**Kick-off memo: remote-controlled electric golf trolley**

A golf-equipment brand wants a trolley that carries a player's bag round the course, driven from a handset or from the handle. We would supply 8,000 a year. The brand reopens the price every year, so aim for a works cost of 390 euros with battery, and leave room for it to fall. Tooling is paid separately.

**Work**
- It carries a 20 kg cart bag. The brand's bags have two pins in the base, 40 mm apart, which need 10 mm holes.
- It does 7 km/h on level grass and 16 km (36 holes) on one charge.
- With a full bag it climbs 8° steadily and 20° for a short ramp.
- The system is 28.8 V nominal, to suit the brand's charger, with 460 W peak drive power.
- The handle takes 200 N pressed down on it, as when a player tips the trolley over a kerb.

**Control and safety**
- The handset is a separate project on 868 MHz; ours is the receiving end, good for 100 m.
- The handle has a touch screen with satellite distances, a speed control with a stop function, and a USB-A outlet (5 V, 1 A).
- The drive must stop if the handle's connection fails.
- Once stopped, it must stay put on 8°, even if the supply fails.
- With a flat battery, the player must be able to push it home.

**Size and handling**
- It passes a 750 mm door when open.
- It folds without tools into a car boot space of 850 × 750 × 650 mm.
- It weighs at most 17 kg with its battery, which lifts out for charging.
- The grip height adjusts without tools.

**Surroundings**
It works in rain, mud and wet grass, and is stored in sheds and car boots.

Materials, processes and suppliers are open.

# The design

## What the course asks of the wheels

I size the drive for the full allowance: 17 kg of trolley and 20 kg of bag, or 363 N. I assume a drag of 0.08 on grass.

- 8° slope: (0.139 + 0.079) × 363 = 79 N. On a 141 mm wheel radius that is 5.6 N m a wheel.
- 20° ramp: (0.342 + 0.075) × 363 = 151 N, or 10.7 N m a wheel.
- 16 km on the level: 29 N × 16 km = 129 Wh at the ground. With gears and motors at 75 % each, that is 230 Wh from the battery.

The other hard case is 200 N on the handlebar, whose middle lies up to 521 mm behind the upright's hinge: 104 N m.

## Steering, driving and folding: the choices

x counts rearward from the drive axle.

| Question | Chosen | Rejected | Why |
| --- | --- | --- | --- |
| Steering | a motor for each rear wheel, free castor | one 460 W motor, differential, powered castor | same power, plus a differential and a steering drive |
| Gearing | motors fore and aft, 20:1 worm | motors in line with the axle, planetary gears | 20:1 takes two planetary stages, which cost more |
| Frame | moulded tray with a cast spine | welded tube frame with covers | the frame needs welding and still needs the covers |
| Folding | nose, upright and handle | fixed nose | 907 mm long folded, over the 850 allowed |
| | | one-piece handle | handlebar 846 mm from the hinge; about 980 mm folded |

The worm wastes more power than planetary gears, and I pay for that in battery. It is one bought set a side, and the same gear case serves left and right. The cost aim settles this.

## Drive, from motor to turf

Each 230 W motor gives 0.38 N m rated and 0.78 N m peak. Through 20:1 at 75 % that is 5.7 and 11.7 N m, against 5.6 and 10.7 needed. The worm set is rated at 14 N m. At 3,000 rpm the wheel turns at 150 rpm, or 8.0 km/h on its 282 mm tyre.

The worm's shaft has its own two bearings, so its thrust stays out of the motor's bearings. A floating hexagon couples them.

The 15 mm half axle carries the wheel. With all the weight on two wheels, 181 N × 74 mm = 13.4 N m reaches the drive pin's hole, where the section modulus is 144 mm³: 93 MPa in stainless 303. The hole's edge about doubles that, to some 190 MPa at every turn, and a fatigue strength near 240 leaves little for jolts. A rolling test over bumps must show the axle's life before release; if it falls short, the stub has to be thicker.

The outer wheel bearing sits in plastic and moves under load, by an estimated 1.1 mm, still to be tested. So the half axle is pinned loosely on the gear shaft. With 0.25 mm of play over 15.5 mm, the joint gives about 1.8 mm at the bearing, 111 mm away. Ribs in tray and cover lead that load to the spine.

A sprung catch holds each wheel in one of two axle grooves: driving, or 7.5 mm further out and free of the drive pin. That answers the flat battery. Pressed 2 mm, it lets the wheel off.

## Where the handle's 104 N m goes

Upright and handle share one extrusion, 40 × 34 × 1.6 mm, so one die serves both. Just above the foot's socket: 102 N m / 2,070 mm³ = 49 MPa, against a yield of 170. The pin holes lie on the neutral axis.

The foot lands on a wall in the spine's fork, 21.5 mm from the pivot. That makes 4.8 kN on about 105 mm², or 46 MPa, where the casting yields at about 160. Glass-filled nylon would creep there, so spine, foot and knuckles are die-cast aluminium.

At the upper knuckle the load pulls in the folding direction, so the latch carries it: 83 N m / 33 mm = 2.5 kN, or 64 MPa shear in its 5 mm pin, which gives way at about 110. The hooks are 6° wedges. Their springs take up the play, and the slope is shallow enough for friction to hold.

A forward arm on the spine puts one screw 198 mm ahead of the edge that the spine tips on, at the rear pair of screw towers. That keeps its pull near 0.5 kN.

## Nose, castor and bag

The wheelbase is 633 mm and the castor trails by 61 mm. The nose has two 10 mm sockets for the bag's pins, and its jaws and the upper support hold the bag at 50° above level. Two 8 mm pins lock the nose open or folded; pressing the right hinge cap 6 mm frees them.

Two small wheels on a leg at the rear pull out 94 mm for steep starts. They touch down once the trolley has tipped back about 20°.

## Power, signals and water

The pack is eight cells in series and three in parallel: 28.8 V × 15 Ah = 432 Wh. Two in parallel give 288 Wh, too little above 230 for hills and ageing.

Battery and controller sit in gasketed boxes. The outer shells are not sealed, and the tray drains. The radio aerial is under the controller's plastic lid and the satellite aerial under the head's plastic crown, where no metal covers them. The USB outlet faces down.

One five-core cable runs through the upright and handle, with a connector in the upright. One core must stay high for the drive to run, so the stop button, a broken core or a loose plug stops it.

## Materials and processes at 8,000 a year

Moulds, casting dies and an extrusion die pay at this volume. They ask for 0.6 to 1° of draft and few slides.

| Pieces | Material | Process |
| --- | --- | --- |
| Tray, cover, drive and front wheels | PP-GF30 | moulded |
| Nose, jaws, castor, swivel housing, yoke, caps, levers | PA6-GF30 | moulded |
| Battery and controller boxes | PC-ABS V0 | moulded |
| Head shells, bezel | PC-ABS | moulded |
| Dial, station caps, grip rings | ABS | moulded; rings chromed |
| Tyres, grips | TPE | moulded, tyres onto their wheels |
| Wheel catches, anti-tip wheels, cord clips, clamp pad | POM, PA6, PP, TPU | moulded |
| Coil springs | stainless 304 | coiled |
| Spine, hinge block, gear cases, foot, knuckles, latches | aluminium A380 | die-cast, seats machined |
| Upright, handle tube | 6063-T6 | extruded, bent, drilled, coated |
| Handlebar | 6063-T6 | tube, bent and drilled |
| Gear shafts, half axles, pins | stainless 303 | turned, ground |
| Worm shafts | steel C45 | turned, ground |
| Anti-tip leg | S355 box tube | sawn, drilled, plated |
| Gaskets, cable comb | foam, EPDM | die-cut |
| Controller and display boards | FR4 | etched, assembled, lacquered |

Motors, worm sets, bearings, cell pack, display, aerials and fasteners are bought.

## Building and servicing it

Both drives bolt to the spine, then the controller and the foot. This power unit drops into the tray and is screwed from below, and the cover closes it. Wheels, nose, upright and battery follow. In service the drive wheels come off by their buttons and the battery by a turn-button and a cord. Reaching the controller means taking out the battery, the upright and then the cover.

## Check against the brief

| Target | Verdict |
| --- | --- |
| 390 euros | not costed: all pieces, and the brakes still to come, must be priced before tooling is ordered; served by the worm drive, shared extrusion and common left and right pieces |
| 20 kg bag, pins | pins met: 10 mm sockets, 40 mm apart; nose, half axles and outer wheel bearings under the full load to be tested |
| 7 km/h | met: 8.0 |
| 16 km | met by calculation, with 230 of 432 Wh; drag to be tested |
| 8° and 20° | not shown: at 17 kg the torque has only 2 % to spare on 8° and 9 % on 20°, with drag and gear efficiency assumed; both, and grip on wet grass, to be tested, and if torque is short the worm's ratio must rise, for which the speed has room; on long climbs heat may cut the current, as there is no fan. A fully loaded climb on 8°, kept up until the motors' temperature settles, must show before release whether one has to be added |
| 28.8 V, 460 W | met: 8 × 3.6 V, 2 × 230 W |
| 200 N on the handle | met in the sections worked above; head shells, whole chassis and the grip of the height clamp to be tested |
| 100 m radio | to be tested |
| Screen, speed control, USB | met: 3.5 inch touch screen with satellite receiver, dial with stop button, 5 V 1 A outlet |
| Stop on a lost handle connection | met on the level; on a slope the trolley creeps, as in the next line |
| Hold on 8° | **missed**: the motors hold only while the drive is live. After the stop button, a lost handle connection or a supply failure, a relay lays 1 ohm across each motor, but the worm can be driven backward and the trolley creeps, at an estimated 0.15 m/s on 9°. Before release each motor must get a spring-applied brake that opens only while the drive is live. On 8° the slope pulls with 0.139 × 363 = 50 N, or 3.6 N m a wheel, so each brake has to hold at least 0.18 N m on the motor's shaft, with the worm's friction left out. Behind each encoder only 8 mm is free before the tray's rib under the battery, so the brake's place, and the shape of the tray round it, have still to be worked out; the model that follows has no brake yet |
| Push when flat | met: drawn out 7.5 mm, each hub clears its drive pin by 1 mm |
| 750 mm door | met: 644, or 659 with both wheels set to run free |
| Boot space | met without tools, by two latches and the nose's button, with the grips pushed in: about 740 × 645 × 565, or up to 640 high as the castor swings. With the grips out as well it can reach about 650, which leaves no margin, so the folding instructions must have them pushed in first; the nose folds only 105° and hangs below the wheels, so the pack is too tall for many parcel shelves |
| 17 kg, battery lifts out | 14.9 estimated, to be weighed; battery met |
| Grip height | met, but 40 mm of slide raises the grips only 22 mm |
| Rain | battery and controller boxes sealed; the display board in the unsealed head has only its lacquer, and the motors lie behind open vents with no seal against spray and mud specified yet, which must be added; to be tested. The pack's limits for a hot boot and a frosty shed have still to be asked of its supplier |

design.py (build123d, millimetres) builds the pieces and their assembly, and ends with product, the parts list, where each made piece names the folder of its shop programs. Its other words: bodies: what moves as one, the first standing still; joins: how the copies of a body hold; joints: a tree, each at 0 in the pose drawn; flexible: thin and springy; stops: copies that meet at the end of a range; couples: gears, screws, belts and cables; followers: pushed along until they touch; rolls: how it runs on the floor; springs: their two ends; cables: drawn only; order: each copy with the way it comes from, and how far; show: about six seconds of the product at work; along: threaded on before the wire is fixed; carries: the load of its use; yearly: how many are made in a year; spec: the ratings, loads, sizes and flows of such a product; drives: what moves each axis; tools: tool points with their payload. Part 1 of 5:

FILE: design.py
"""Remote-controlled electric golf trolley: two driven wheels, a twin castor, and a frame that folds in three places.

x points to the rear, y to the trolley's right, z up; the drive axle lies over the origin.
"""
import math
from functools import cache

from build123d import *


# ---------------------------------------------------------------- sizes
DRAFT, RIB_DRAFT = 1, 0.6
WALL, HEAD_WALL, CAST_WALL = 3, 2.5, 4
SEAM_GAP, WASHER_T, LARGE_WASHER_T = 0.5, 1.6, 1
SLIP_FIT, PRESS_FIT, SEAT_FIT, PLASTIC_FIT = 0.03, 0.01, 0.02, 0.08  # a shaft under and over size; a seat over size in metal and under size in plastics
BORING_STOCK, GRINDING_STOCK = 0.3, 0.1

# Drive wheels
AXLE_Z = 141
WHEEL_Y, WHEEL_W = 278, 88
RIM_R, RIM_WALL, LUG_H = 135.6, 4.2, 2.6
BLADES, BLADE_T, LUGS, LUG_PHASE = 10, 4.2, 5, 163
WHEEL_BORE, HUB_R, HUB_IN, HUB_OUT = 15.1, 17, -78, -27  # the hub's ends, from the rim's middle
BLADE = [(HUB_R - 1, -64), (70, -48), (RIM_R - 8, -WHEEL_W / 2), (RIM_R - 2, -WHEEL_W / 2), (RIM_R - 2, 43), (106, 35), (HUB_R - 1, HUB_OUT - 1)]
DRIVE_PIN_D, DRIVE_PIN_L, DRIVE_PIN_Y = 5, 35, 204
# Quick release: a sprung catch in the hub sits in the axle's inner groove to drive, and in the outer one to run free of the pin
RELEASE_Z, RELEASE_T, RELEASE_HALF, RELEASE_STROKE, RELEASE_PIN_D, FREEWHEEL = -68, 3.4, 10, 2, 2, 7.5
RELEASE_SEAT, RELEASE_SPRING = HUB_R + 0.5, (0.7, 7, 9, 11.5)  # wire, outside, fitted and free length
AXLE_GROOVE_D, AXLE_GROOVE_W, AXLE_GROOVES = 12.5, 4, [WHEEL_Y + RELEASE_Z + shift for shift in (0, FREEWHEEL)]

# Worm drives, in the frame of the gear case
GEAR_Y, GEAR_TILT = 42, -12
MODULE, WORM_STARTS, WHEEL_TEETH, WORM_D, PRESSURE_ANGLE, BACKLASH = 1.25, 2, 40, 18, 20, 0.15
RATIO = WHEEL_TEETH / WORM_STARTS
WORM_LEAD, WORM_WHEEL_D, WORM_WHEEL_OUTSIDE = math.pi * MODULE * WORM_STARTS, WHEEL_TEETH * MODULE, 53
WORM_DROP = (WORM_D + WORM_WHEEL_D) / 2
WORM_CUT, WORM_HUB, WORM_HUB_D, WORM_BORE, WORM_PIN_X = 12, -28, 14, 10, -21
GEAR_FACE, GEAR_HUB_D, GEAR_HUB_W = 14, 18, 20
CASE_HALF, CASE_R, CASE_BORE, CASE_STOCK = 15.5, 32, 56, 0.4
CASE_BOLT_R, CASE_BOLT_ANGLES, CASE_BOSS_D = 33.5, (90, 190, -10), 12
TUNNEL_D, TUNNEL_END, TAIL_SEAT = 30, 34, (21, 28)
LID_T, LID_SPIGOT, LID_SPIGOT_D = 4, 3, CASE_BORE - 2 * SLIP_FIT
MOTOR_FACE, MOTOR_FLANGE_T, MOTOR_D, MOTOR_L = -45, 5, 56, 98
MOTOR_PILOT, MOTOR_PILOT_H, MOTOR_SCREW_R, MOTOR_SHAFT_D, ENCODER_D, ENCODER_L = 24, 2.5, 22.5, 8, 40, 10
# The worm's shaft has a bearing for its thrust each way; the motor turns it by a hexagon that floats in its end
THRUST_RING, END_FLOAT, COUPLING, COUPLING_PLAY, COUPLING_DEPTH = (17, 24, 1), 0.1, 6, 0.15, (11, 13)  # DIN 988; across flats; broached and drilled
AXLE_D, AXLE_BODY_D, STUB_D = 12, 17, 15
# The half axle is pinned loosely on the gear shaft's end, so that the wheel's bearing need not lie in line with the gearbox
AXLE_COLLAR, AXLE_SOCKET, AXLE_PLAY, AXLE_PIN, AXLE_PIN_HOLE, AXLE_PIN_Y = (15, 3), (63.5, 82), 0.25, (4, 20), 4.3, 72
KEY_W, KEY_L, KEY_DEPTH, KEY_ROOM, KEYWAY_W = 4, 18, 2.5, 1.8, 4.06  # DIN 6885 A 4 x 4 x 18; the hub's keyway is D10
CLIP_GROOVE_D, CLIP_GROOVE_W = 11.5, 1.1  # DIN 471 12 x 1
BEARINGS = {"6001": (12, 28, 8), "6002": (15, 32, 9), "608": (8, 22, 7), "6901": (12, 24, 6)}  # all with two rubber seals
(AXLE_SEAT_D, AXLE_SEAT_W), (OUTER_SEAT_D, OUTER_SEAT_W) = BEARINGS["6001"][1:], BEARINGS["6002"][1:]
CASTOR_SEAT_D, CASTOR_SEAT_W = BEARINGS["608"][1] - PLASTIC_FIT, BEARINGS["608"][2]
TAIL_SEAT_D, OUTER_BEARING_Y = BEARINGS["608"][1] - PRESS_FIT, 178
HEAD_SEAT_D, HEAD_SEAT_W, HEAD_BEARING_X = BEARINGS["6901"][1] + SEAT_FIT, BEARINGS["6901"][2], MOTOR_FACE + MOTOR_PILOT_H + THRUST_RING[2] + END_FLOAT
LID_SEAT_D, LID_SEAT_W = AXLE_SEAT_D + SEAT_FIT, AXLE_SEAT_W + END_FLOAT / 2  # H7: the outer rings slide, and only the inner ones are pressed
AXLE_BEARINGS = (GEAR_Y - GEAR_HUB_W / 2 - AXLE_SEAT_W, GEAR_Y + GEAR_HUB_W / 2)
SHAFT_START, SHAFT_SHOULDER, SHAFT_END, AXLE_END = AXLE_BEARINGS[0] - 2.5, AXLE_BEARINGS[1] + AXLE_SEAT_W, AXLE_SOCKET[1] - 3, WHEEL_Y + HUB_OUT

# Chassis. Each station of the cover: seam, trumpet edge, trumpet root, ledge edge, ledge root, shoulder, crease, ridge edge, ridge
COVER = [
    [(-430, 37, 190), (-430, 36, 197), (-430, 34, 201), (-430, 32, 205), (-430, 30, 209), (-430, 26, 214), (-430, 20, 215), (-430, 14, 216), (-429.5, 8, 216)],
    [(-385, 40, 190), (-385, 39, 198), (-385, 37, 205), (-385, 35, 212), (-385, 33, 218), (-385, 29, 227), (-385, 23, 229), (-385, 17, 230), (-385, 11, 230)],
    [(-362, 43, 191), (-362, 42, 199), (-362, 41, 206), (-362, 39, 214), (-362, 38, 221), (-362, 36, 231), (-362, 32, 234), (-362, 29, 236), (-362, 22, 238)],
    [(-335, 52, 191), (-335, 51, 199), (-335, 49, 208), (-335, 48, 215), (-335, 46, 223), (-335, 44, 236), (-335, 38, 242), (-335, 34, 248), (-335, 25, 251)],
    [(-255, 75, 192), (-255, 74, 199), (-255, 72, 207), (-255, 70, 215), (-255, 68, 224), (-255, 62, 247), (-255, 46, 264), (-255, 39, 269), (-255, 27, 274)],
    [(-238, 78, 192), (-238, 77, 199), (-238, 75, 207), (-238, 73, 215), (-238, 71, 224), (-238, 65, 249), (-238, 47, 268), (-238, 40, 273), (-238, 27, 278)],
    [(-208, 91, 193), (-208, 90, 200), (-208, 89, 206), (-208, 88, 213), (-208, 75, 222), (-208, 69, 253), (-208, 49, 273), (-208, 42, 279), (-208, 27, 285)],
    [(-196, 93, 193), (-196, 92, 200), (-196, 91, 206), (-196, 90, 213), (-196, 77, 223), (-196, 71, 255), (-196, 50, 275), (-196, 43, 282), (-196, 27, 288)],
    [(-122, 95, 195), (-120, 94, 204), (-118, 92, 213), (-117, 90, 223), (-116, 82, 231), (-112, 78, 269), (-112, 54, 288), (-112, 46, 297), (-110, 28, 306)],
    [(-92, 101, 188), (-88, 99, 198), (-84, 95, 211), (-80, 90, 229), (-78, 85, 237), (-74, 80, 274), (-76, 56, 293), (-76, 47, 303), (-68, 28, 315)],
    [(-64, 113, 148), (-59, 111, 172), (-55, 98, 196), (-52, 88, 232), (-50, 85, 242), (-48, 80, 274), (-52, 57, 292), (-50, 46, 315), (-46, 28, 329)],
    [(-48, 148, 132), (-42, 146, 158), (-36, 96, 180), (-32, 87, 226), (-30, 84, 240), (-28, 80, 264), (-30, 62, 278), (-28, 45, 330), (-22, 28, 343)],
    [(-35, 180, 130), (-31, 178, 160), (-24, 95, 178), (-20, 87, 220), (-18, 84, 234), (-16, 80, 256), (-18, 64, 269), (-12, 44, 335), (-8, 28, 348)],
    [(-30, 197, 130), (-24, 195, 163), (-12, 95, 178), (-8, 87, 214), (-6, 84, 228), (-4, 81, 249), (-5, 66, 261), (4, 44, 338), (6, 28, 352)],
    [(0, 198, 130), (0, 196, 168), (2, 95, 178), (6, 88, 208), (8, 85, 220), (10, 81, 240), (10, 67, 252), (16, 44, 340), (18, 28, 354)],
    [(30, 197, 130), (24, 195, 163), (16, 95, 176), (20, 89, 202), (22, 86, 212), (24, 82, 228), (24, 69, 240), (26, 43, 340), (27, 28, 354)],
    [(35, 180, 130), (31, 178, 160), (30, 95, 172), (34, 90, 194), (36, 87, 203), (38, 83, 215), (38, 71, 227), (33, 43, 339), (33, 28, 353)],
    [(48, 130, 130), (43, 127, 153), (46, 96, 166), (48, 91, 184), (50, 88, 192), (52, 84, 202), (52, 73, 214), (39, 43, 338), (38, 28, 352)],
    [(73, 102, 130), (70, 100, 147), (67, 94, 159), (65, 90, 174), (64, 87, 182), (63, 84, 191), (62, 74, 204), (43, 42, 335), (42, 27, 350)],
    [(81, 93, 130), (79, 91, 144), (77, 87, 156), (74, 84, 170), (73, 81, 178), (71, 78, 187), (69, 68, 200), (48, 36, 330), (45, 23, 345)],
]
COVER_BLENDS = (14, 40, 5, 5, 4, 4, 5, 4)
SEAM = [station[0] for station in COVER]
# The tray under each point of the seam: lower edge of its band, edge of its floor
TRAY_BAND = [
    [(-430, 35, 170), (-429.5, 20, 168)], [(-385, 38, 172), (-385, 22, 170)], [(-362, 41, 171), (-362, 24, 168)], [(-335, 49, 170), (-335, 28, 166)],
    [(-255, 72, 171), (-255, 44, 165)], [(-238, 75, 171), (-238, 46, 165)], [(-208, 87, 172), (-208, 52, 165)], [(-196, 89, 172), (-196, 54, 165)],
    [(-120, 92, 167), (-118, 66, 158)], [(-86, 97, 152), (-82, 70, 142)], [(-58, 108, 122), (-52, 72, 116)], [(-44, 146, 114), (-32, 80, 111)],
    [(-32, 178, 114), (-12, 110, 111)], [(-26, 195, 114), (-6, 130, 111)], [(0, 196, 113), (0, 132, 111)], [(26, 195, 114), (6, 130, 111)],
    [(32, 178, 114), (12, 110, 111)], [(44, 127, 113), (28, 76, 110)], [(69, 99, 112), (67, 70, 109)], [(77, 89, 112), (76, 64, 109)],
]
TRAY = [[seam, *band] for seam, band in zip(SEAM, TRAY_BAND)]
TRAY_BLENDS = (7, 6)
BELLY = [  # the pods round the motors and the sump under the gear cases
    [(-202, 78, 182), (-166, 74, 114), (-153, 56, 90), (-153, 28, 90), (-156, 18, 96)],
    [(-194, 80, 182), (-160, 77, 113), (-148, 58, 88), (-148, 28, 88), (-150, 18, 94)],
    [(-140, 80, 180), (-140, 77, 113), (-138, 58, 88), (-138, 28, 88), (-138, 18, 93)],
    [(-114, 80, 174), (-114, 77, 119), (-114, 58, 96), (-114, 28, 96), (-114, 18, 93)],
    [(-102, 80, 168), (-104, 77, 118), (-104, 58, 95), (-104, 28, 95), (-104, 18, 92)],
    [(-84, 80, 158), (-84, 77, 111), (-84, 58, 85), (-84, 28, 85), (-84, 18, 86)],
    [(-60, 80, 130), (-60, 77, 106), (-60, 57, 82), (-60, 28, 82), (-60, 18, 82)],
    [(-40, 80, 123), (-40, 77, 103), (-40, 56, 82), (-40, 28, 82), (-40, 18, 82)],
    [(56, 80, 123), (53, 77, 103), (50, 56, 82), (50, 28, 82), (50, 18, 82)],
    [(71, 76, 123), (66, 73, 103), (61, 54, 83), (61, 28, 83), (61, 18, 83)],
]
BELLY_BLENDS = (6, 6, 4, 4)
KEEL = [  # the box under the battery's socket
    [(-315, 30, 178), (-292, 28, 162)], [(-280, 44, 178), (-268, 42, 152)], [(-240, 47, 178), (-238, 44, 137)],
    [(-230, 47, 178), (-230, 44, 135)], [(-170, 47, 178), (-170, 44, 127)], [(-148, 47, 178), (-152, 44, 126)],
]
KEEL_BLENDS = (5,)
KEEL_PANEL = (-226, -194, 141, 158)
CHANNEL_HALF = 22.5
CHANNEL = [(-374, 300), (-370, 224), (-348, 224), (-346, 241), (-118, 280), (-116, 272), (-22, 272), (-20, 245), (90, 245), (90, 420), (-374, 420)]
FOOT_WINDOW = (-16, 59.5)
LID_SEAM = [(-342, 330), (-340, 238), (-322, 238), (-318, 234), (-168, 247), (-146, 236), (-100, 238), (-72, 268), (-70, 330)]
# x, y, and the height at which the tray's tower meets the cover's boss
COVER_SCREWS = [(-358, 29, 206), (-214, 70, 195), (-19, 160, 132), (19, 160, 132), (50, 89, 142)]
TOWER_D, TOWER_BORE = 14, 9
SIDE_SCREWS = [(-404, 38.1, 181, 4, 6), (-108, 95.4, 173, 10, 7)]  # through the tray's band into tabs of the cover: place, and how far the band faces forward and down
FRAME_TOWER, LIMITER = (15, 10.6, 4), (5.4, 7, 10, 1)  # outside, bore, floor; the steel sleeve in it: bore, outside, flange and its thickness
TUB_GUIDE_TOP, TUB_PLAY = 204, 0.3  # the side guides of the battery
TRAY_RIBS_X, TRAY_RIB_Y, TUB_GUIDE_Z = (-340, -311.6, -252, -170), 18, 188  # the second guides the battery, the last two carry it
DRAINS, DRAIN_D = [(-258, 0), (-176, 0), (54.5, 38), (54.5, -38)], 4
# Ribs lead the wheels' load from the outer bearings to the spine, so that the half axles stay in line with the gearboxes
AXLE_RIB_Y, AXLE_RIB_TOP = 22, 129  # in the tray, from the spine's rear tower over the cover's towers: its start and its upper edge
TRUMPET_RIB_Y, TRUMPET_RIB_ROOT, TRUMPET_RIB_LAP = 88, 205, 1.2  # in the cover, from its side wall over each boss to the saddle: its start, its root, and how far it runs into both
VENTS_X, VENT = range(-130, 35, 9), (4, 28, 52, 103)  # under motors and gear cases: width, from and to y, top
LOUVRES_X, LOUVRE = (-181, -175.5, -164, -158.5), (2.5, 50, 60, 165)  # in the front of each pod
SADDLE_T, SADDLE_LIP = 4.4, 2

# Battery, but for its lid
PACK = (-289, -105, 38, 178, 238)  # from x, to x, half width, from z, to z
TUB_X, TUB_HALF, TUB_Z, TUB_WALL = (-310, -84), 42.5, (175.5, 226), 2.5
TUB_SCREWS = [(-298, 28), (-96, 31)]
SOCKET_X, SOCKET_Z, SOCKET_EAR, CELL_D = -215, 156, 22, 21.3
PACK_PADS_X, PACK_PAD_T, PACK_PAD_SQUEEZE, PACK_END_T = (-262, -134), 3, 1, 1.5
SKIRT, PLUG_FLOAT = (-250.6, -171.4, 33.5, 160), 0.6  # the battery stands on a skirt round its plug: from and to x, half width, lower edge
GASKET_T, GASKET_GAP = 1.5, 1  # closed-cell foam, free and fitted
PULL_CORD, PULL_CORD_D = [(-322, -15), (-78.5, -15)], 3  # the holes of the cord that lifts it
CATCH_AT, CATCH_REACH, CATCH_T, CATCH_POST_D, WAVE_GAP = (-60, 0, CHANNEL[5][1]), 19.5, 4.8, 8, 0.7  # the turn-button that holds it down

# Spine, the casting between the gear cases that carries the upright
FOOT_PIVOT, UPRIGHT_LEAN, UPRIGHT_FOLD = (22, 322), 9, 107
SPINE_HALF, SPINE_FOOT_Z, SPINE_FOOT_T, SPINE_BOSS_Y = 20.5, 118.5, 7, GEAR_Y - CASE_HALF - LID_T
SPINE_BROW = (-41, 142)
SPINE = [(-30, SPINE_FOOT_Z), (57, SPINE_FOOT_Z), (55, 160, 20), (42, 240, 20), (44, 270), (-12, 274), (-12, 250, 20), (SPINE_BROW[0] + 38 * math.tan(math.radians(UPRIGHT_LEAN)), SPINE_BROW[1] + 38, 20), (*SPINE_BROW, 12)]
SPINE_SCREWS_X, SPINE_SCREW_Y, ARM_SCREW_X, ARM_HALF = (-26, 49), 15.5, -142, 10
SPINE_SCREWS = [*((x, s * SPINE_SCREW_Y) for x in SPINE_SCREWS_X for s in (1, -1)), (ARM_SCREW_X, 0)]
SPINE_PEGS, SPINE_PEG_D = [(-6, SPINE_SCREW_Y), (33, -SPINE_SCREW_Y)], 4  # locate it in the tray

# Controller in its closed box, in the board's frame; places count to the rear and upward
BOARD_AT, BOARD_Y, BOARD_SIZE, BOARD_T = (-10, 224), 32.3, (104, 76), 1.6
BOARD_HOLES, BOARD_RESTS = [(x, z) for x in (-47.5, 47.5) for z in (-33.5, 33.5)], [(12.5, -26), (8, 16)]
BOARD_PLUGS = {"battery": (-34, -31), "left motor": (-8, -31), "right motor": (33, -31), "handle": (-12, 17), "aerial": (46, 26)}
BOX_HALF, BOX_WALL, BOX_FLOOR, BOX_RIM, BOX_LID_T, BOX_DOME_Z = (56, 42), 2.5, -5, 20.5, 2.2, 36.5
BOX_DOME = [(-52.5, -38.5, 3), (52.5, -38.5, 3), (52.5, -9, 6), (-18, 38.5, 6), (-52.5, 38.5, 3)]  # room for the plugs
BOX_EARS, BOX_POSTS, SPINE_WEB = [(-60, -34), (-60, 36), (60, -34), (60, 12)], [(-10, -33), (46, -33), (2, 9), (42, 9)], 2
COMB, COMB_T, COMB_HOLES = (-13, 27, 8.5), 5, {"battery": (-6, 7), "right motor": (4, 6), "left motor": (13, 6), "handle": (21, 4)}  # from, to, lower edge; place and cable
RADIO_AERIAL, RADIO_AERIAL_AT = (38, 10, 0.3), (32, 32)
VOLTS, MOTOR_PEAK_A = 28.8, 10

# Anti-tip leg, pushed in
LEG_Z, LEG_X, LEG_SECTION, LEG_STROKE = 108, (-133, 138), (20, 15, 2), 94
LEG_PIN_X, LEG_AXLE_X, DETENT_X, DETENT_HOLE = -129.2, 128, 64, 2.8
LEG_HOLES, LEG_CORNER = [(LEG_PIN_X, 3), (LEG_AXLE_X, 8.1)], 3
TIP_WHEEL_D, TIP_WHEEL_W, TIP_PLAY = 70, 14, 0.3
TIP_AXLE_HALF = LEG_SECTION[1] / 2 + TIP_WHEEL_W + 2 * TIP_PLAY

# Nose. Each station: skirt, side crease, top edge, root and crown of the hood
NOSE_PIVOT, NOSE_FOLD = (-455, 202), 105
NOSE = [
    [(-750, 29, 164), (-733, 28, 195), (-728, 23, 205), (-727.5, 17, 206), (-727, 11, 207)],
    [(-742, 34, 162), (-726, 33, 196), (-721, 27, 209), (-720, 19, 210), (-719, 12, 210.5)],
    [(-706, 39, 160), (-702, 38, 203), (-702, 31, 213), (-707, 23, 213), (-712, 16, 218.5)],
    [(-682, 43, 160), (-681, 42, 211), (-680, 35, 221), (-682, 28, 221.5), (-684, 21, 228)],
    [(-622, 48, 150), (-620, 47, 223), (-618, 41, 234), (-620, 34, 235), (-622, 26, 241)],
    [(-600, 49, 120), (-602, 47, 223), (-600, 41, 234), (-601, 33, 235), (-602, 25, 238)],
    [(-545, 49, 115), (-545, 48, 173), (-543, 42, 185), (-543, 33, 185), (-543, 25, 185)],
    [(-530, 49, 115), (-530, 48, 162), (-529, 43, 173), (-529, 33, 173), (-529, 25, 173)],
    [(-514, 49, 115), (-514, 48, 163), (-515, 44, 170), (-515, 33, 170), (-515, 25, 170)],
    [(-503, 49, 115), (-501, 48, 174), (-505, 44, 181), (-505, 33, 181), (-505, 25, 181)],
    [(-482, 49, 115), (-475, 47, 205), (-479, 44, 212), (-479, 33, 212), (-479, 25, 212)],
    [(-468, 49, 115), (-465, 47, 217), (-468, 44, 225), (-468, 33, 225), (-468, 25, 225)],
    [(-446, 49, 115), (-446, 47, 218), (-443, 44, 226), (-443, 33, 226), (-443, 25, 226)],
    [(-431, 49, 115), (-431, 47, 200), (-431, 44, 208), (-431, 33, 208), (-431, 25, 208)],
]
NOSE_BLENDS = (3, 3, 1.5, 3.5)
NOSE_RIM = [(-770, 174), (-742, 175), (-678, 184), (-629, 188, 40), (-598, 186, 24), (-550, 139), (-531, 131, 16), (-476, 138, 14), (-457, 164), (-436, 187), (-434.5, 211)]
NOSE_STOP_Z, HINGE_LIP, CHEEK_PAD_Y, CAP_SEAT_Y = 211, 33.9, 41, 46.5
BAG_ANGLE, DECK_AT = 50, (-505, 181)  # the bag's lean, and a point of the deck that it lies on
JAW_ALONG, JAW_Y, JAW_SCREWS, JAW_SEAT_T = 21, 30, [(-11, 7), (11, 7)], 4.5
JAW_SOLE = [(0, 0), (14, 0), (36, 14), (56, 34)]
BAG_PINS_AT, BAG_PIN_Y, BAG_PIN_D = (-577, 216), 20, 10  # two sockets for the pins in the base of the bag
HINGE_SCREWS, HINGE_SEAT_Z, HINGE_HALF = [(-416, 15), (-328, 15)], 180, CHEEK_PAD_Y - 0.3
HINGE_CAP_D, HINGE_CAP_H, CAP_BOSS_Z, CAP_STUD = 40, 17, 7, 6.5
# The right cap is a button: pressed, it lifts the left cap, whose two pins lock the nose, open or folded
LOCK_R, LOCK_ANGLES, LOCK_PIN, LOCK_STROKE, LOCK_TIP_Y = 13, (30, 210), (8, 20), 6, 35.2
LOCK_HOLES = [angle + fold for angle in LOCK_ANGLES for fold in (0, NOSE_FOLD)]
NOSE_PIN_ENDS = (-CAP_SEAT_Y - LOCK_STROKE - CAP_BOSS_Z, CAP_SEAT_Y + CAP_BOSS_Z)
NOSE_CLIP, NOSE_CLIP_BACK, LOCK_SPRING_SUNK = (6, 12, 0.7), 2, 2  # DIN 6799 6: it takes the spring and keeps the pin in, with or without the button
LOCK_SPRING = (0.9, 10.6, LOCK_STROKE + CAP_BOSS_Z - NOSE_CLIP_BACK + LOCK_SPRING_SUNK, 17)  # wire, outside, fitted and free length

# Castor
SWIVEL_X, FRONT_X, FRONT_R = -694, -633, 75
FRONT_Y, FRONT_W, FRONT_RIM_R = 55, 46, 71.5
FRONT_SPOKES, FRONT_PHASE, FRONT_WINDOW = 3, 19, (66, 46)  # the windows' centre and radius
FRONT_HUB = (-22, 20)
PIN_D, PIN_THREAD = 8 - SLIP_FIT, (11, 14)  # the small axles and the pivot pins; M5: tapped and drilled depth
SWIVEL_D, SWIVEL_Z, SWIVEL_TOWER_Z = 45, (118, 166), 191
SWIVEL_SCREWS = [(-26, 12), (24, 20)]
CASTOR_D, CASTOR_Z, STEM_NUT_Z = 38, (68, 117), 90
STEM_SLEEVE_L = SWIVEL_Z[1] + WALL - SWIVEL_Z[0] - 2 * CASTOR_SEAT_W

# Upright and handle tube: one section, each with a slight sweep
TUBE = (40, 34, 1.6, 11)  # depth, width, wall, corner radius
SOCKET, FOOT_PIN, FOOT_PIN_D = (15, 73), 62, 6
# The socket is milled to the tube, slit at the back and drawn shut by a screw
SOCKET_PLAY, SOCKET_SLIT, PINCH_AT, PINCH_LUG = 0.15, (34, 2.5), (27.5, 66), (5.5, 7, 12)  # the slit starts at, and is wide; the lugs: radius, under the head, tapped
UPRIGHT_RUN = (105, 2000, 6, 133)  # straight, radius, bend, straight to the knuckle
KNUCKLE_BEHIND, KNUCKLE_COLLAR, CHEEK_R, CHEEK_Y = 13, -48, 28, 27
HANDLE_ANGLE, HANDLE_ABOVE, HANDLE_NECK, HANDLE_FOLD = 38, 18, 48, 124
HANDLE_RUN = (100, 1400, 5, 73)  # straight, radius, bend, straight to the head's collar
SPIGOT_L, SPIGOT_PIN = 56, 44
FOOT_CABLE, KNUCKLE_CABLE, CABLE_HOLE = (-10, 8.6), (2, 7.8), 8  # the cable's holes
CONNECTOR, CONNECTOR_AT = (7, 50), 105  # joins the two halves of the handle lead inside the upright, and passes those holes
FOOT_LATCH, KNUCKLE_LATCH, LATCH_SWING = (32, -30), (-23, -21), 18
FOOT_GAP, KNUCKLE_GAP, FOOT_LANDING = 13.8, 20.8, 21.3  # half the room between the cheeks; where the folded foot lies on them
LATCH_HOOK, LATCH_LIP, LATCH_WALL, LATCH_FLOOR, LATCH_SPRING_AT = 24, 8, (8, 13), -18.5, -14.5
LATCH_WEDGE, LATCH_SPARE = 2.6, 1  # the hook is an arc so far off its pin, a wedge of 6 degrees that the spring drives over the lip; its rest leaves it travel to spare
LATCH_SPRING = (0.9, 7, 16.5, 22)  # wire, outside, fitted and free length

# Upper bag support, in its own plane: across, and out from the knuckle
YOKE_ANGLE, YOKE_FOLD, YOKE_HALF = 143, 120, 13
YOKE_CHEEK, YOKE_CHEEK_R, YOKE_SCREW_R, YOKE_SCREW_ANGLE, PEG_R, PEG_D = (39, 43), 31, 18, 45, 19, 7
YOKE_SEAT, DISC_SPRING_H = YOKE_CHEEK[1] - 2, 0.75
UPPER_JAW_AT, UPPER_JAW_ANGLE, UPPER_JAW_L, UPPER_JAW_PINS = (102, 141), 67, 76, (3, 13)  # stop pin and pivot
UPPER_JAW_SWING = 20
CORD_D, CORD_PITCH, CORD_MOUTH = 4, 32, 2.6
UPPER_JAW_HALF = CORD_PITCH / 2 + 5.5
CORD = [(140, 255, 2), (128, 310, 5), (101, 354, 6), (52, 389, 8), (0, 398, 8)]
CLIP_AT, CLIP_ANGLE = CORD[2], 132

# Head, in the frame of the tube's end. Upper shell: seam, shoulder, top edge
SCREEN_TOP, SCREEN_SLOPE = (134, 47), 50
HEAD_FRONT = [
    [(-28, 42, 0), (-28, 37, 15), (-27.5, 17, 28)], [(-22, 45, 0), (-22, 40, 17), (-22, 18, 29)], [(12, 45, 0), (12, 39, 17), (12, 17, 29)],
    [(28, 38, 0), (28, 34, 17), (28, 14, 28)], [(55, 39, -6), (55, 35, 13), (55, 15, 26)], [(95, 47, -15), (95, 44, 8), (95, 29, 34)],
    [(124, 51, -21), (126, 48, 8), (128, 43, 45)],
]
HEAD_REAR = [  # seam, shoulder, and the screen face's edge: how far down it, half width
    [(134, 52, -23), (134, 49, 8), (0, 45)], [(146, 55, -23), (142, 51, 4), (6, 45)], [(165, 56, -23), (164, 53, -4), (45, 45)],
    [(180, 55, -23), (178, 52, -13), (64, 45)], [(189, 54, -23), (185, 51, -18), (75, 45)], [(195, 50, -41), (195, 48, -31), (92, 44)], [(206, 44, -42), (205, 43, -38), (107, 41)],
]
HEAD_UNDER = [  # lower shell under each point of the seam: shoulder, bottom edge
    [(-28, 38, -14), (-27.5, 22, -26)], [(-22, 41, -16), (-22, 24, -28)], [(12, 40, -16), (12, 23, -27)], [(28, 34, -16), (28, 21, -26)],
    [(55, 33, -17), (55, 21, -26)], [(95, 40, -25), (95, 23, -34)], [(122, 45, -32), (122, 24, -41)], [(134, 47, -34), (134, 24, -43)],
    [(146, 50, -37), (146, 24, -46)], [(165, 52, -40), (163, 24, -50)], [(178, 51, -42), (174, 24, -53)], [(186, 50, -44), (181, 24, -55)], [(192, 46, -50), (188, 23, -57)],
    [(201, 40, -52), (198, 21, -58)],
]
HEAD_BLENDS = (5, 3.8)
HEAD_SCREWS = [(-16, 31, 0), (108, 28, 8)]  # x, y, and the height at which the shells' bosses meet
TUBE_END, HEAD_GUIDE, HEAD_STROKE = 95, 45, 40
HEAD_MOUTH = (-30, -24)
HEAD_STOP_PIN = HEAD_GUIDE + 3 + HEAD_STROKE + 2
LEVER_PIVOT, LEVER_L, LEVER_HALF, LEVER_SWING, HEEL_ANGLE = (-3, 33), 21, 6.8, 100, -21
CAM_R, CAM_THROW, CAM_PAST, PAD_SQUEEZE = 5, 1.4, 10, 0.55  # the cam shuts past its dead centre
STATION_Y, STATION_D, STATION_H, STATION_FLUTES = 51, 38, 16, 8
BAR_AT, BAR_D, BAR_WALL, BAR_SCREW_Y = (167, -23), 16, 2, 24
GRIP_Y, GRIP_SWEEP, GRIP_L, GRIP_D, RING_W, BAR_BEND_R = 58, 12, 114, (34, 26), 3, 50
DISPLAY, DISPLAY_AT, DIAL_AT, DIAL_D = (64, 77, 4), 43, 90, 22  # 3.5 inch panel
BEZEL, SCREEN_WINDOW = (3, 104, 43), (6, 101.5, 40)  # from and to down the face, half width
DISPLAY_BOARD = (-58, 9.5, 33)  # from and to past the dial, half width
DISPLAY_PLUGS = {"handle": (-44, 20), "usb": (-44, -20), "display": (-52, 0), "aerial": (-26, -29)}
GPS_AT, GPS_AERIAL = (111, 29), (18, 5)  # the patch lies level under the crown of the head
BEZEL_T, BEZEL_SCREW_Y, ENCODER_Z, USB_X, USB_Z = 2.5, 24, -2, 122, -41
ENCODER_H, ENCODER_LUG, ENCODER_PINS = 6.5, 5.6, [(-7.5, 2.5), (-7.5, 0), (-7.5, -2.5), (7, 2.5), (7, -2.5)]  # EC11
ENCODER_BUSH, ENCODER_SHAFT, ENCODER_SEAL, ENCODER_SQUEEZE = (7, 7, 0.75), 15, (7, 1.5), 0.3  # M7 bush: across, long, pitch; the O-ring round it
DIAL_GAP, DIAL_PUSH = 2, 0.8  # room under the dial's skirt; the switch's longest stroke
DIAL_Z = BEZEL_T + DIAL_GAP - ENCODER_Z

# Metric threads: pitch; thread-forming screws: pilot; and clearance holes, by size
PITCH = {3: 0.5, 4: 0.7, 5: 0.8, 6: 1}
PILOT = {2.9: 2.3, 3.5: 2.8, 4.2: 3.3}
CLEAR = {2.9: 3.3, 3.5: 4, 4.2: 4.7, 4: 4.5, 5: 5.5, 6: 6.4, 8: 8.2}


# ---------------------------------------------------------------- sketch and feature helpers
CUT, KEEP = Mode.SUBTRACT, Mode.INTERSECT
SIDES = (1, -1)


def sin(angle):
    return math.sin(math.radians(angle))


def cos(angle):
    return math.cos(math.radians(angle))


def tan(angle):
    return math.tan(math.radians(angle))


def polar(radius, angle, centre=(0, 0)):
    return (centre[0] + radius * cos(angle), centre[1] + radius * sin(angle))


def side(x, z, angle=0, y=0):
    """A frame in the side view: X turned up by angle, Z toward the trolley's left."""
    return Pos(x, y, z) * Rot(90, 0, 0) * Rot(0, 0, angle)


def facing(origin, way):
    """A frame at origin whose Z points that way."""
    return Plane(origin, z_dir=way).location


def oblong(x0, x1, y0, y1, radius=0):
    return [(x0, y0, radius), (x1, y0, radius), (x1, y1, radius), (x0, y1, radius)]


def hexagon(flats):
    return [polar(flats / 2 / cos(30), angle) for angle in range(0, 360, 60)]


def both_halves(half):
    """Corners on the +y side, completed by their mirror images."""
    return [*half, *((p[0], -p[1], *p[2:]) for p in reversed(half) if p[1])]


def outline(corners, inset=0, z=0):
    """A closed wire through corners (x, y) or (x, y, radius), moved inward by inset."""
    points = [Vector(c[0], c[1], z) for c in corners]
    count = len(points)
    hand = math.copysign(1, sum(a.X * b.Y - b.X * a.Y for a, b in zip(points, points[1:] + points[:1])))
    rounds = []
    for k, corner in enumerate(corners):
        come, go = (points[k] - points[k - 1]).normalized(), (points[(k + 1) % count] - points[k]).normalized()
        turn = math.atan2(come.cross(go).Z, come.dot(go))
        inward = Vector(-come.Y - go.Y, come.X + go.X).normalized() * hand
        tip = points[k] + inward * (inset / math.cos(turn / 2))
        if len(corner) > 2 and corner[2]:
            radius = max(corner[2] - inset * math.copysign(1, turn * hand), 0.3)
            back = radius * abs(math.tan(turn / 2))
            rounds.append((tip - come * back, tip + (go - come).normalized() * (radius / math.cos(turn / 2) - radius), tip + go * back))
        else:
            rounds.append((tip,))
    edges = []
    for here, there in zip(rounds, rounds[1:] + rounds[:1]):
        edges += [Edge.make_three_point_arc(*here)] if len(here) == 3 else []
        edges.append(Edge.make_line(here[-1], there[0]))
    return Wire(edges)


def pad(corners, *levels):
    """An outline raised along Z through levels (z, inset): the insets give draft and chamfers."""
    if len(levels) == 2 and levels[0][1] == levels[1][1]:
        return Solid.extrude(Face(outline(corners, levels[0][1], levels[0][0])), (0, 0, levels[1][0] - levels[0][0]))
    return Solid.make_loft([outline(corners, inset, z) for z, inset in levels], ruled=True)


def drafted(z0, z1, angle=DRAFT, inset=0):
    """Levels for a pad that narrows from z0 to z1."""
    return (z0, inset), (z1, inset + abs(z1 - z0) * tan(angle))


def parted(half, angle=DRAFT, edge=0, inset=0):
    """Levels for a pad that is widest at z = 0 and half high each way, with a chamfered edge."""
    upper = [(half - edge, inset + (half - edge) * tan(angle))] + [(half, inset + half * tan(angle) + edge)] * bool(edge)
    return (*((-z, i) for z, i in reversed(upper)), (0, inset), *upper)


def turned(profile):
    """Corners (r, z) or (r, z, radius) revolved about Z."""
    return Solid.revolve(Plane.XZ * Face(outline(profile)), 360, Axis.Z)


def post(d, z0, z1, angle=DRAFT):
    """A round boss or core pin, d across at z0, narrowing toward z1."""
    return turned([(0, z0), (d / 2, z0), (d / 2 - abs(z1 - z0) * tan(angle), z1), (0, z1)])


def across(profile, reach=400):
    """A side-view outline (x, z) drawn right through the trolley's width."""
    return Plane.XZ * pad(profile, (-reach, 0), (reach, 0))


def cross_hole(d, half, cast=False):
    """A hole through half each way along Z: as drilled, or as the two core pins of a die leave it."""
    if not cast:
        return post(d, -half - 1, half + 1, 0)
    mouth = d / 2 - 0.3
    return turned([(0, -half - 1), (mouth, -half - 1), (mouth - (half + 1) * tan(DRAFT), 0), (mouth, half + 1), (0, half + 1)])


class Pad(BasePartObject):
    def __init__(self, corners, *levels, mode=Mode.ADD):
        super().__init__(pad(corners, *levels), mode=mode)


class Turned(BasePartObject):
    def __init__(self, profile, mode=Mode.ADD):
        super().__init__(turned(profile), mode=mode)


class Post(BasePartObject):
    def __init__(self, d, z0, z1, angle=DRAFT, mode=Mode.ADD):
        super().__init__(post(d, z0, z1, angle), mode=mode)


class Rod(BasePartObject):
    def __init__(self, d, z0, z1, mode=Mode.ADD):
        super().__init__(post(d, z0, z1, 0), mode=mode)


class Slab(BasePartObject):
    def __init__(self, x0, x1, y0, y1, z0, z1, mode=Mode.ADD):
        super().__init__(pad(oblong(x0, x1, y0, y1), (z0, 0), (z1, 0)), mode=mode)


def rib(a, b, thick, z0, z1, angle=RIB_DRAFT):
    """A drafted rib from a to b in plan, thick at its root z0."""
    run = Vector(*b) - Vector(*a)
    return Pos(*a) * Rot(0, 0, math.degrees(math.atan2(run.Y, run.X))) * pad(oblong(0, run.length, -thick / 2, thick / 2), *drafted(z0, z1, angle))


def skin(stations, blends, wall=0, open_front=False, degree=2):
    """A sculpted solid, symmetric about y = 0. A station lists points (x, y, z) from the rim to the crown; points in the
    same place of each station steer one feature line, which is rounded over its blend. With wall: the room inside."""
    net = []
    for station in stations:
        points = [Vector(p) for p in station]
        points.append(Vector(points[-1].X, 0, points[-1].Z))
        row = [points[0]]
        for before, point, after, blend in zip(points, points[1:], points[2:], blends):
            back = min(blend, 0.45 * (before - point).length, 0.45 * (after - point).length)
            start, end = (point + (p - point).normalized() * back for p in (before, after))
            row += [start, (start + point * 2 + end) / 4, end]
        net.append([*row, points[-1]])
    up = math.copysign(1, net[1][-1].Z - net[1][0].Z)
    ends = [Plane(row[0], z_dir=Vector(0, up, 0).cross(row[-1] - row[0])) for row in (net[0], net[-1])]
    if wall:
        net = [[point - surface_normal(net, i, j) * (up * wall) for j, point in enumerate(row)] for i, row in enumerate(net)]
        net = [[row[0] - Vector(0, 0, up * (wall + 1)), *row[1:]] for row in net]
        ends = [ends[0].offset(-1 if open_front else wall), ends[1].offset(-wall)]
    for i, plane in zip((0, -1), ends):
        net[i] = [p - Vector((p - plane.origin).dot(plane.z_dir) / plane.z_dir.X, 0, 0) for p in net[i]]
    count = len(net)
    knots = [0] * degree + list(range(count - degree + 1)) + [count - degree] * degree
    lines = [Edge.make_bspline([row[j] for row in net], knots, degree) for j in range(len(net[0]) - 1)]
    strips = [Face.make_surface_from_curves(lines[j], lines[j + 1]) for j in range(0, len(lines) - 1, 3)]
    strips += [Shell.make_loft([Wire([e]) for e in lines[j : j + 3]]).face() for j in range(1, len(lines) - 1, 3)]
    strips += [f.mirror(Plane.XZ) for f in strips]
    strips += [Face.make_surface_from_curves(lines[j], lines[j].mirror(Plane.XZ)) for j in (0, -1)]
    caps = [Face(Wire([e for f in strips for e in f.edges() if all(abs(plane.to_local_coords(e @ t).Z) < 1e-4 for t in (0, 0.5, 1))])) for plane in ends]
    return Solid(Shell(strips + caps))


def surface_normal(net, i, j):
    """The normal at one point of a skin, outward if the crown is above the rim and inward if it is below, lengthened where the feature line bends."""
    row = net[i]
    if j >= len(row) - 2:
        over = Vector(0, -1, 0)
    elif j % 3 == 2:
        over = row[j + 1] - row[j - 1]
    else:
        over = row[j - j % 3 + 1] - row[j - j % 3]
    runs = [(net[k + 1][j] - net[k][j]) for k in (i - 1, i) if 0 <= k < len(net) - 1]
    normals = [over.cross(run).normalized() for run in runs]
    mean = sum(normals, Vector()).normalized()
    return mean / math.sqrt(max(mean.dot(normals[0]), 0.5))


# ---------------------------------------------------------------- frames
def swept(start, heading, run):
    """The end of a tube that leaves start along heading, bends clockwise and runs on straight."""
    first, radius, bend, last = run
    centre = polar(radius, heading - 90, polar(first, heading, start))
    return polar(last, heading - bend, polar(radius, heading - bend + 90, centre))


def at(frame, x=0, y=0, z=0):
    return tuple((frame * Pos(x, y, z)).position)


def way(frame, x=0, y=0, z=0):
    return tuple((frame * Pos(x, y, z)).position - frame.position)


KNUCKLE_LEAN = UPRIGHT_LEAN + UPRIGHT_RUN[2]
HEAD_ANGLE = HANDLE_ANGLE - HANDLE_RUN[2]
UPRIGHT_TOP = swept(FOOT_PIVOT, 90 - UPRIGHT_LEAN, UPRIGHT_RUN)
KNUCKLE_PIVOT = polar(KNUCKLE_BEHIND, -KNUCKLE_LEAN, UPRIGHT_TOP)
HEAD_AT = swept(polar(HANDLE_ABOVE, HANDLE_ANGLE + 90, KNUCKLE_PIVOT), HANDLE_ANGLE, HANDLE_RUN)

FOOT = side(*FOOT_PIVOT, -UPRIGHT_LEAN)
KNUCKLE = side(*UPRIGHT_TOP, -KNUCKLE_LEAN)
HANDLE = side(*KNUCKLE_PIVOT, HANDLE_ANGLE)
FOOT_CATCH = Pos(*FOOT_LATCH) * Rot(0, 180, 0)
KNUCKLE_CATCH = Pos(*KNUCKLE_LATCH)
HEAD = Pos(HEAD_AT[0], 0, HEAD_AT[1]) * Rot(0, -HEAD_ANGLE, 0)
SCREEN = Pos(SCREEN_TOP[0], 0, SCREEN_TOP[1]) * Rot(0, SCREEN_SLOPE, 0)
BAR = Pos(BAR_AT[0], 0, BAR_AT[1]) * Rot(0, HEAD_ANGLE, 0)
GPS = Pos(GPS_AT[0], 0, GPS_AT[1]) * Rot(0, HEAD_ANGLE, 0)
YOKE = Plane((KNUCKLE_PIVOT[0], 0, KNUCKLE_PIVOT[1]), x_dir=(0, 1, 0), z_dir=(sin(YOKE_ANGLE), 0, -cos(YOKE_ANGLE))).location
DECK = Pos(DECK_AT[0], 0, DECK_AT[1]) * Rot(0, -BAG_ANGLE, 0) * Pos(JAW_ALONG, 0, 0)
ALONG_X, ALONG_Y = Rot(0, 90, 0), Rot(-90, 0, 0)
WORM_AXIS = Pos(0, -WORM_DROP) * ALONG_X
GEAR_CASES = [side(0, AXLE_Z, GEAR_TILT, s * GEAR_Y) for s in (-1, 1)]
AXLES = [side(0, AXLE_Z) * Rot(0, turn, 0) for turn in (0, 180)]  # left, right: Z points outward
FRONT_HUBS = [side(FRONT_X, FRONT_R) * Rot(0, turn, 0) * Pos(0, 0, FRONT_Y) for turn in (0, 180)]
LOWER_JAWS = [DECK * Rot(0, 0, turn) * Pos(0, JAW_Y) for turn in (0, 180)]
UPPER_JAWS = [Rot(0, turn, 0) * Pos(*UPPER_JAW_AT) * Rot(0, 0, UPPER_JAW_ANGLE) * Rot(-90, 0, 0) for turn in (0, 180)]
CHEEKS = [Rot(0, turn, 0) for turn in (90, -90)]  # in the yoke: Z points outward
CHEEK_SCREWS = [cheek * Rot(0, 0, angle) for cheek, angle in zip(CHEEKS, (180 - YOKE_SCREW_ANGLE, YOKE_SCREW_ANGLE))]
CASE_BOLTS = [polar(CASE_BOLT_R, angle) for angle in CASE_BOLT_ANGLES]


def paired(spots):
    return [(spot[0], s * spot[1], *spot[2:]) for spot in spots for s in SIDES]


def on_screen(down, y):
    return at(SCREEN, down, y)


HEAD_UPPER = HEAD_FRONT + [[seam, shoulder, on_screen(*edge)] for seam, shoulder, edge in HEAD_REAR]
HEAD_SEAM = [station[0] for station in HEAD_UPPER]
HEAD_LOWER = [[seam, *under] for seam, under in zip(HEAD_SEAM, HEAD_UNDER)]


# ---------------------------------------------------------------- chassis
def tower(top, bottom, screw, d=TOWER_D, bore=TOWER_BORE, wall=WALL, sleeve=0):
    """A screw tower that rises from a shell's floor: its body, and its counterbore with the screw's hole."""
    lean, clear = (top - bottom) * tan(RIB_DRAFT), (sleeve or CLEAR[screw]) / 2
    body = turned([(0, bottom), (d / 2 + lean, bottom), (d / 2, top), (0, top)])
    hole = turned([(0, bottom - 1), (bore / 2 + lean, bottom - 1), (bore / 2, top - wall), (clear, top - wall), (clear, top + 0.2), (0, top + 0.2)])
    return body, hole


def boss(foot, root, screw, depth):
    """A boss that ends at foot and grows toward root, with its cored pilot hole."""
    lean, into = abs(root - foot) * tan(RIB_DRAFT), math.copysign(depth, root - foot)
    return turned([(PILOT[screw] / 2, foot), (screw, foot), (screw + lean, root), (0, root), (0, foot + into), (PILOT[screw] / 2 - depth * tan(RIB_DRAFT), foot + into)])


def saddles(root):
    """The ribs that hold half of each outer axle bearing, rising from root to the axle's height."""
    with BuildPart() as ribs:
        for y in (OUTER_BEARING_Y - SADDLE_LIP + SADDLE_T / 2, OUTER_BEARING_Y + OUTER_SEAT_W + SADDLE_LIP - SADDLE_T / 2):
            add(rib((-21, y), (21, y), SADDLE_T, root, AXLE_Z))
        between = pad(oblong(-21, 21, OUTER_BEARING_Y - 0.25, OUTER_BEARING_Y + OUTER_SEAT_W + 0.25), *parted(OUTER_SEAT_D / 2 + 1, RIB_DRAFT))
        add(AXLES[1] * post(OUTER_SEAT_D, 0, WHEEL_Y, 0) & Pos(0, 0, AXLE_Z) * between, mode=CUT)
        with Locations(AXLES[1]):
            Rod(OUTER_SEAT_D - 4, OUTER_BEARING_Y - 5, OUTER_BEARING_Y + OUTER_SEAT_W + 5, mode=CUT)
        mirror(about=Plane.XZ)
    return ribs.solids()


def axle_ribs():
    """In the tray: from the spine's rear tower across the sump to a tower of the cover's screws, and on along the trumpet to the next."""
    *_, (x1, y1, _), (x0, y0, _) = COVER_SCREWS
    x = SPINE_SCREWS_X[1]
    return [part for s in SIDES for part in (rib((x, s * AXLE_RIB_Y), (x, s * y0), 2.8, 80, AXLE_RIB_TOP), rib((x0, s * y0), (x1, s * y1), 2.6, 110, AXLE_RIB_TOP))]

def trumpet_ribs():
    """In the cover: they tie the two bosses of each trumpet to the side wall and to the bearing's saddle, and clear the tray's towers and saddles."""
    ribs, into_boss, into_saddle = [], 4.2 - TRUMPET_RIB_LAP, OUTER_BEARING_Y - SADDLE_LIP + TRUMPET_RIB_LAP
    for x, y, z in COVER_SCREWS[2:4]:
        for start, end, edge in ((TRUMPET_RIB_Y, y - into_boss, z + 1), (y + into_boss, into_saddle, AXLE_Z + 1)):
            ribs += [rib((x, s * start), (x, s * end), WALL, TRUMPET_RIB_ROOT, edge) for s in SIDES]
    return ribs


def channel(grow=0):
    """The trough in the ridge that the upright folds into."""
    plan = pad(oblong(-400, 120, -CHANNEL_HALF - grow, CHANNEL_HALF + grow), (215, 0.4), (430, 0.4 - 215 * tan(RIB_DRAFT)))
    return plan & (Plane.XZ * pad(CHANNEL, (-60, -grow), (60, -grow)))


@cache
def cover_blank():
    """The top of the chassis before the battery's lid is parted from it: outside, and the room within."""
    return skin(COVER, COVER_BLENDS) - channel(), skin(COVER, COVER_BLENDS, WALL, open_front=True) - channel(WALL)


def cover_windows():
    foot = pad(oblong(*FOOT_WINDOW, -CHANNEL_HALF + 0.8, CHANNEL_HALF - 0.8, 3), (238, 0.1), (250, -0.1))
    latch = pad(oblong(FOOT_WINDOW[1] - 5, FOOT_WINDOW[1] + 15, -FOOT_GAP - 1, FOOT_GAP + 1), *drafted(221, 250, -RIB_DRAFT))  # lets the cover lift off over the latch
    r = STUB_D / 2 + 1
    notch = [(-r - 0.5, 120), (-r, AXLE_Z + r + 0.5, r - 0.5), (r, AXLE_Z + r + 0.5, r - 0.5), (r + 0.5, 120)]
    return [across(LID_SEAM), foot, latch, *(Plane.XZ * pad(notch, (s * 190, 0), (s * 204, 0)) for s in SIDES)]


def side_screws():
    """Z points out of the band."""
    return [facing((x, s * y, z), (-sin(forward), s * cos(forward), -tan(down))) for x, y, z, forward, down in SIDE_SCREWS for s in SIDES]


def cover_tabs(rise):
    """They hang inside the tray's band, and reach so far over their screws."""
    plans = [pad(oblong(x - 3.6, x + 3.6, s * (y - 7.6), s * (y + 6)), *drafted(z - 3.8, z + rise, -RIB_DRAFT)) for x, y, z, *_ in SIDE_SCREWS for s in SIDES]
    return [plan - frame * post(200, -WALL - 0.3, 30, 0) for plan, frame in zip(plans, side_screws())]


def make_cover(cast=False):
    outside, inside = cover_blank()
    with BuildPart() as room:
        add(inside)
        for x, y, z in paired(COVER_SCREWS):
            add(Pos(x, y) * boss(z, z + 60, 4.2, 40), mode=CUT)
        add([*saddles(AXLE_Z + 30), *cover_tabs(64)], mode=CUT)
        add(trumpet_ribs(), mode=CUT)
    with BuildPart() as cover:
        add(outside)
        add(room.part, mode=CUT)
        add(cover_windows(), mode=CUT)
        add(cover_tabs(22))
        if not cast:
            with Locations(*side_screws()):
                Rod(PILOT[2.9], -11, 0, mode=CUT)
        with Locations(CATCH_AT):
            top = CATCH_T + WAVE_GAP
            Post(CATCH_POST_D, -1, top, RIB_DRAFT)
            Post(8.4, -1, top - 15.5, RIB_DRAFT)
            Post(PILOT[4.2], top, top - 13, RIB_DRAFT, mode=CUT)
    return cover.part


def keel_panels():
    x0, x1, z0, z1 = KEEL_PANEL
    return [Plane.XZ * pad(oblong(x0, x1, z0, z1, 2), (s * 43.8, 0.5), (s * 48, 0), (s * 260, 0)) for s in SIDES]


def leg_slot():
    half = LEG_SECTION[1] / 2 + 0.5
    return pad(oblong(SPINE_SCREWS_X[1] + 10, 90, -half, half), (90, 0), (134, -44 * tan(RIB_DRAFT)))


def vents():
    """Cooling air comes in by the louvres and the slots, and leaves round the upright's foot."""
    slot = lambda x, s, wide, y0, y1, top, deep: pad(oblong(x - wide / 2, x + wide / 2, s * y0, s * y1, 1), *drafted(top - deep, top, RIB_DRAFT, -deep / 2 * tan(RIB_DRAFT)))
    return [*(slot(x, s, *VENT, 24) for x in VENTS_X for s in SIDES), *(slot(x, s, *LOUVRE, 66) for x in LOUVRES_X for s in SIDES)]


def tub_guides():
    """Four fins with a lead-in, which bring the battery over its socket and take its sideways jolts."""
    y = TUB_HALF - (TUB_Z[1] - TUB_Z[0]) * tan(RIB_DRAFT) + TUB_PLAY
    face = lambda z: (y + (z - TUB_Z[0]) * tan(RIB_DRAFT), z)
    fin = [face(120), face(TUB_GUIDE_TOP - 9), (y + 5, TUB_GUIDE_TOP), (y + 22, TUB_GUIDE_TOP), (y + 23, 120)]
    return [rib((x, -70), (x, 70), 3.6, 119, TUB_GUIDE_TOP + 1) & Plane.YZ * pad([(s * y, z) for y, z in fin], (x - 3, 0), (x + 3, 0)) for x in TRAY_RIBS_X[2:] for s in SIDES]


def tray_towers():
    """Place, height, screw, outside, bore, floor and sleeve of every screw tower in the tray."""
    return [
        *((x, y, z, 4.2, TOWER_D, TOWER_BORE, WALL) for x, y, z in paired(COVER_SCREWS)),
        *((x, y, HINGE_SEAT_Z, 5, *FRAME_TOWER, LIMITER[1]) for x, y in paired(HINGE_SCREWS)),
        *((x, y, SPINE_FOOT_Z, 5, *FRAME_TOWER, LIMITER[1]) for x, y in SPINE_SCREWS),
    ]


def make_tray(cast=False):
    leg_floor = LEG_Z - LEG_SECTION[0] / 2 - 0.1
    with BuildPart() as room:
        add([skin(TRAY, TRAY_BLENDS, WALL, open_front=True), skin(BELLY, BELLY_BLENDS, WALL), skin(KEEL, KEEL_BLENDS, WALL)])
        inner = [Pos(x, y) * tower(z, z - 48, *sizes)[0] for x, y, z, *sizes in tray_towers()]
        inner += [rib((x, -100), (x, 100), 2.8, 118, TUB_GUIDE_Z if x == TRAY_RIBS_X[1] else TUB_Z[0]) for x in TRAY_RIBS_X]
        inner += [rib((HINGE_SCREWS[0][0], -50), (HINGE_SCREWS[0][0], 50), 2.8, 160, HINGE_SEAT_Z - 0.5)]
        inner += [rib((ARM_SCREW_X, -90), (ARM_SCREW_X, 90), 2.8, 85, LEG_Z - 4)]
        inner += [rib((TRAY_RIBS_X[0], s * TRAY_RIB_Y), (TRAY_RIBS_X[-2], s * TRAY_RIB_Y), 2.8, 120, TUB_Z[0] - 1) for s in SIDES]
        inner += [rib((x, -SPINE_SCREW_Y + 6.5), (x, SPINE_SCREW_Y - 6.5), WALL, 80, leg_floor) for x in SPINE_SCREWS_X]
        inner += [rib((LEG_X[0] - 1.4, -10), (LEG_X[0] - 1.4, 10), WALL, 88, LEG_Z)]  # stops the anti-tip leg
        inner += [Pos(SOCKET_X, s * SOCKET_EAR) * boss(SOCKET_Z, 125, 3.5, 19) for s in SIDES]
        inner += [Pos(*spot) * post(10, 80, SPINE_FOOT_Z, RIB_DRAFT) for spot in SPINE_PEGS]
        add([*inner, *tub_guides(), *axle_ribs()], mode=CUT)
        with Locations((TRAY_RIBS_X[-1], 0)):
            Pad(oblong(-3, 3, -4.5, 4.5), *drafted(SOCKET_Z - 12, TUB_Z[0] + 1, -DRAFT))  # the battery cable's notch
    with BuildPart() as tray:
        add([skin(TRAY, TRAY_BLENDS), skin(BELLY, BELLY_BLENDS), skin(KEEL, KEEL_BLENDS)])
        add([Pos(x, y) * tower(z, seam_height(x) - 5, *sizes)[0] for x, y, z, *sizes in tray_towers() if z > seam_height(x)])
        add([guide & pad(oblong(-300, 0, -70, 70), (TUB_GUIDE_Z - 4, 0), (TUB_GUIDE_TOP + 1, 0)) for guide in tub_guides()])
        add(room.part, mode=CUT)
        add(saddles(114.6))
        with Locations(*SPINE_PEGS):
            Turned([(0, SPINE_FOOT_Z - 1), (SPINE_PEG_D / 2 - 0.05, SPINE_FOOT_Z - 1), (SPINE_PEG_D / 2 - 0.1, SPINE_FOOT_Z + 3), (1.2, SPINE_FOOT_Z + 4), (0, SPINE_FOOT_Z + 4)])
            Post(5, 80, SPINE_FOOT_Z - WALL, RIB_DRAFT, mode=CUT)
        add([*(Pos(x, y) * tower(z, z - 48, *sizes)[1] for x, y, z, *sizes in tray_towers()), *keel_panels(), leg_slot(), *vents()], mode=CUT)
        with Locations(*DRAINS):
            Rod(DRAIN_D, 70, 170, mode=CUT)
        if not cast:
            with Locations(*side_screws()):
                Rod(CLEAR[2.9], -WALL - 1, 1, mode=CUT)
    return tray.part


def seam_height(x):
    return min(SEAM, key=lambda point: abs(point[0] - x))[2]


TUB_PLAN = oblong(*TUB_X, -TUB_HALF, TUB_HALF, 8)


def make_battery_lid():
    outside, inside = cover_blank()
    with BuildPart() as frame:
        Pad(TUB_PLAN, *drafted(TUB_Z[1] + GASKET_GAP, 320, -RIB_DRAFT, 0.6))
        Pad(TUB_PLAN, *drafted(TUB_Z[1] - 1, 321, RIB_DRAFT, 2.4), mode=CUT)
        for x, y in paired(TUB_SCREWS):
            add(Pos(x, y) * boss(lid_boss_z(x), 320, 3.5, 42))
        add([rib((x, 1 - TUB_HALF), (x, TUB_HALF - 1), 3.3, 320, PACK[4] + PACK_PAD_T - PACK_PAD_SQUEEZE) for x in PACK_PADS_X])  # hold the pack down
    with BuildPart() as lid:
        add(outside & (Plane.XZ * pad(LID_SEAM, (-200, SEAM_GAP), (200, SEAM_GAP))))
        add(inside, mode=CUT)
        add(frame.part & cover_core())
        with Locations(*PULL_CORD):
            Rod(PULL_CORD_D + 0.5, TUB_Z[1], 320, mode=CUT)
    return lid.part


def cover_core():
    return skin(COVER, COVER_BLENDS, WALL / 2, open_front=True) - channel(WALL / 2)


def lid_boss_z(x):
    return TUB_Z[1] if x < SOCKET_X else TUB_Z[1] + 40


def make_battery_tub():
    (low, high), (x0, x1, half, edge) = TUB_Z, SKIRT
    skirt = oblong(x0, x1, -half, half, 5)
    with BuildPart() as tub:
        Pad(TUB_PLAN, *drafted(high, low, RIB_DRAFT))
        Pad(TUB_PLAN, *drafted(high + 1, low + TUB_WALL, RIB_DRAFT, TUB_WALL), mode=CUT)
        Pad(skirt, *drafted(low + 0.5, edge + 1.5, RIB_DRAFT), (edge, 0.9))
        Pad(skirt, *drafted(edge - 1, low, RIB_DRAFT, 2.1), mode=CUT)
        for wall, end in ((TUB_X[0] + 1.5, PACK[0] - PACK_END_T - 0.1), (TUB_X[1] - 1.5, PACK[1] + PACK_END_T + 0.1)):
            add([rib((wall, s * 12), (end, s * 12), 2.2, low + 1, low + 32) for s in SIDES])  # hold the pack by its ends
        for x, y in paired(TUB_SCREWS):
            body, hole = tower(lid_boss_z(x), low, 3.5, 11, 7.4, TUB_WALL)
            add(Pos(x, y) * body)
            add(Pos(x, y) * hole, mode=CUT)
        with Locations((SOCKET_X, 0)):
            Pad(keyed(0.2), *drafted(low - 1, low + 4), mode=CUT)  # the pack's plug, which is sealed in with adhesive
    return tub.part


def make_battery_gasket():
    with BuildPart() as part:
        Pad(TUB_PLAN, (0, 0), (GASKET_T, 0))
        Pad(TUB_PLAN, (0, TUB_WALL), (GASKET_T, TUB_WALL), mode=CUT)
    return part.part
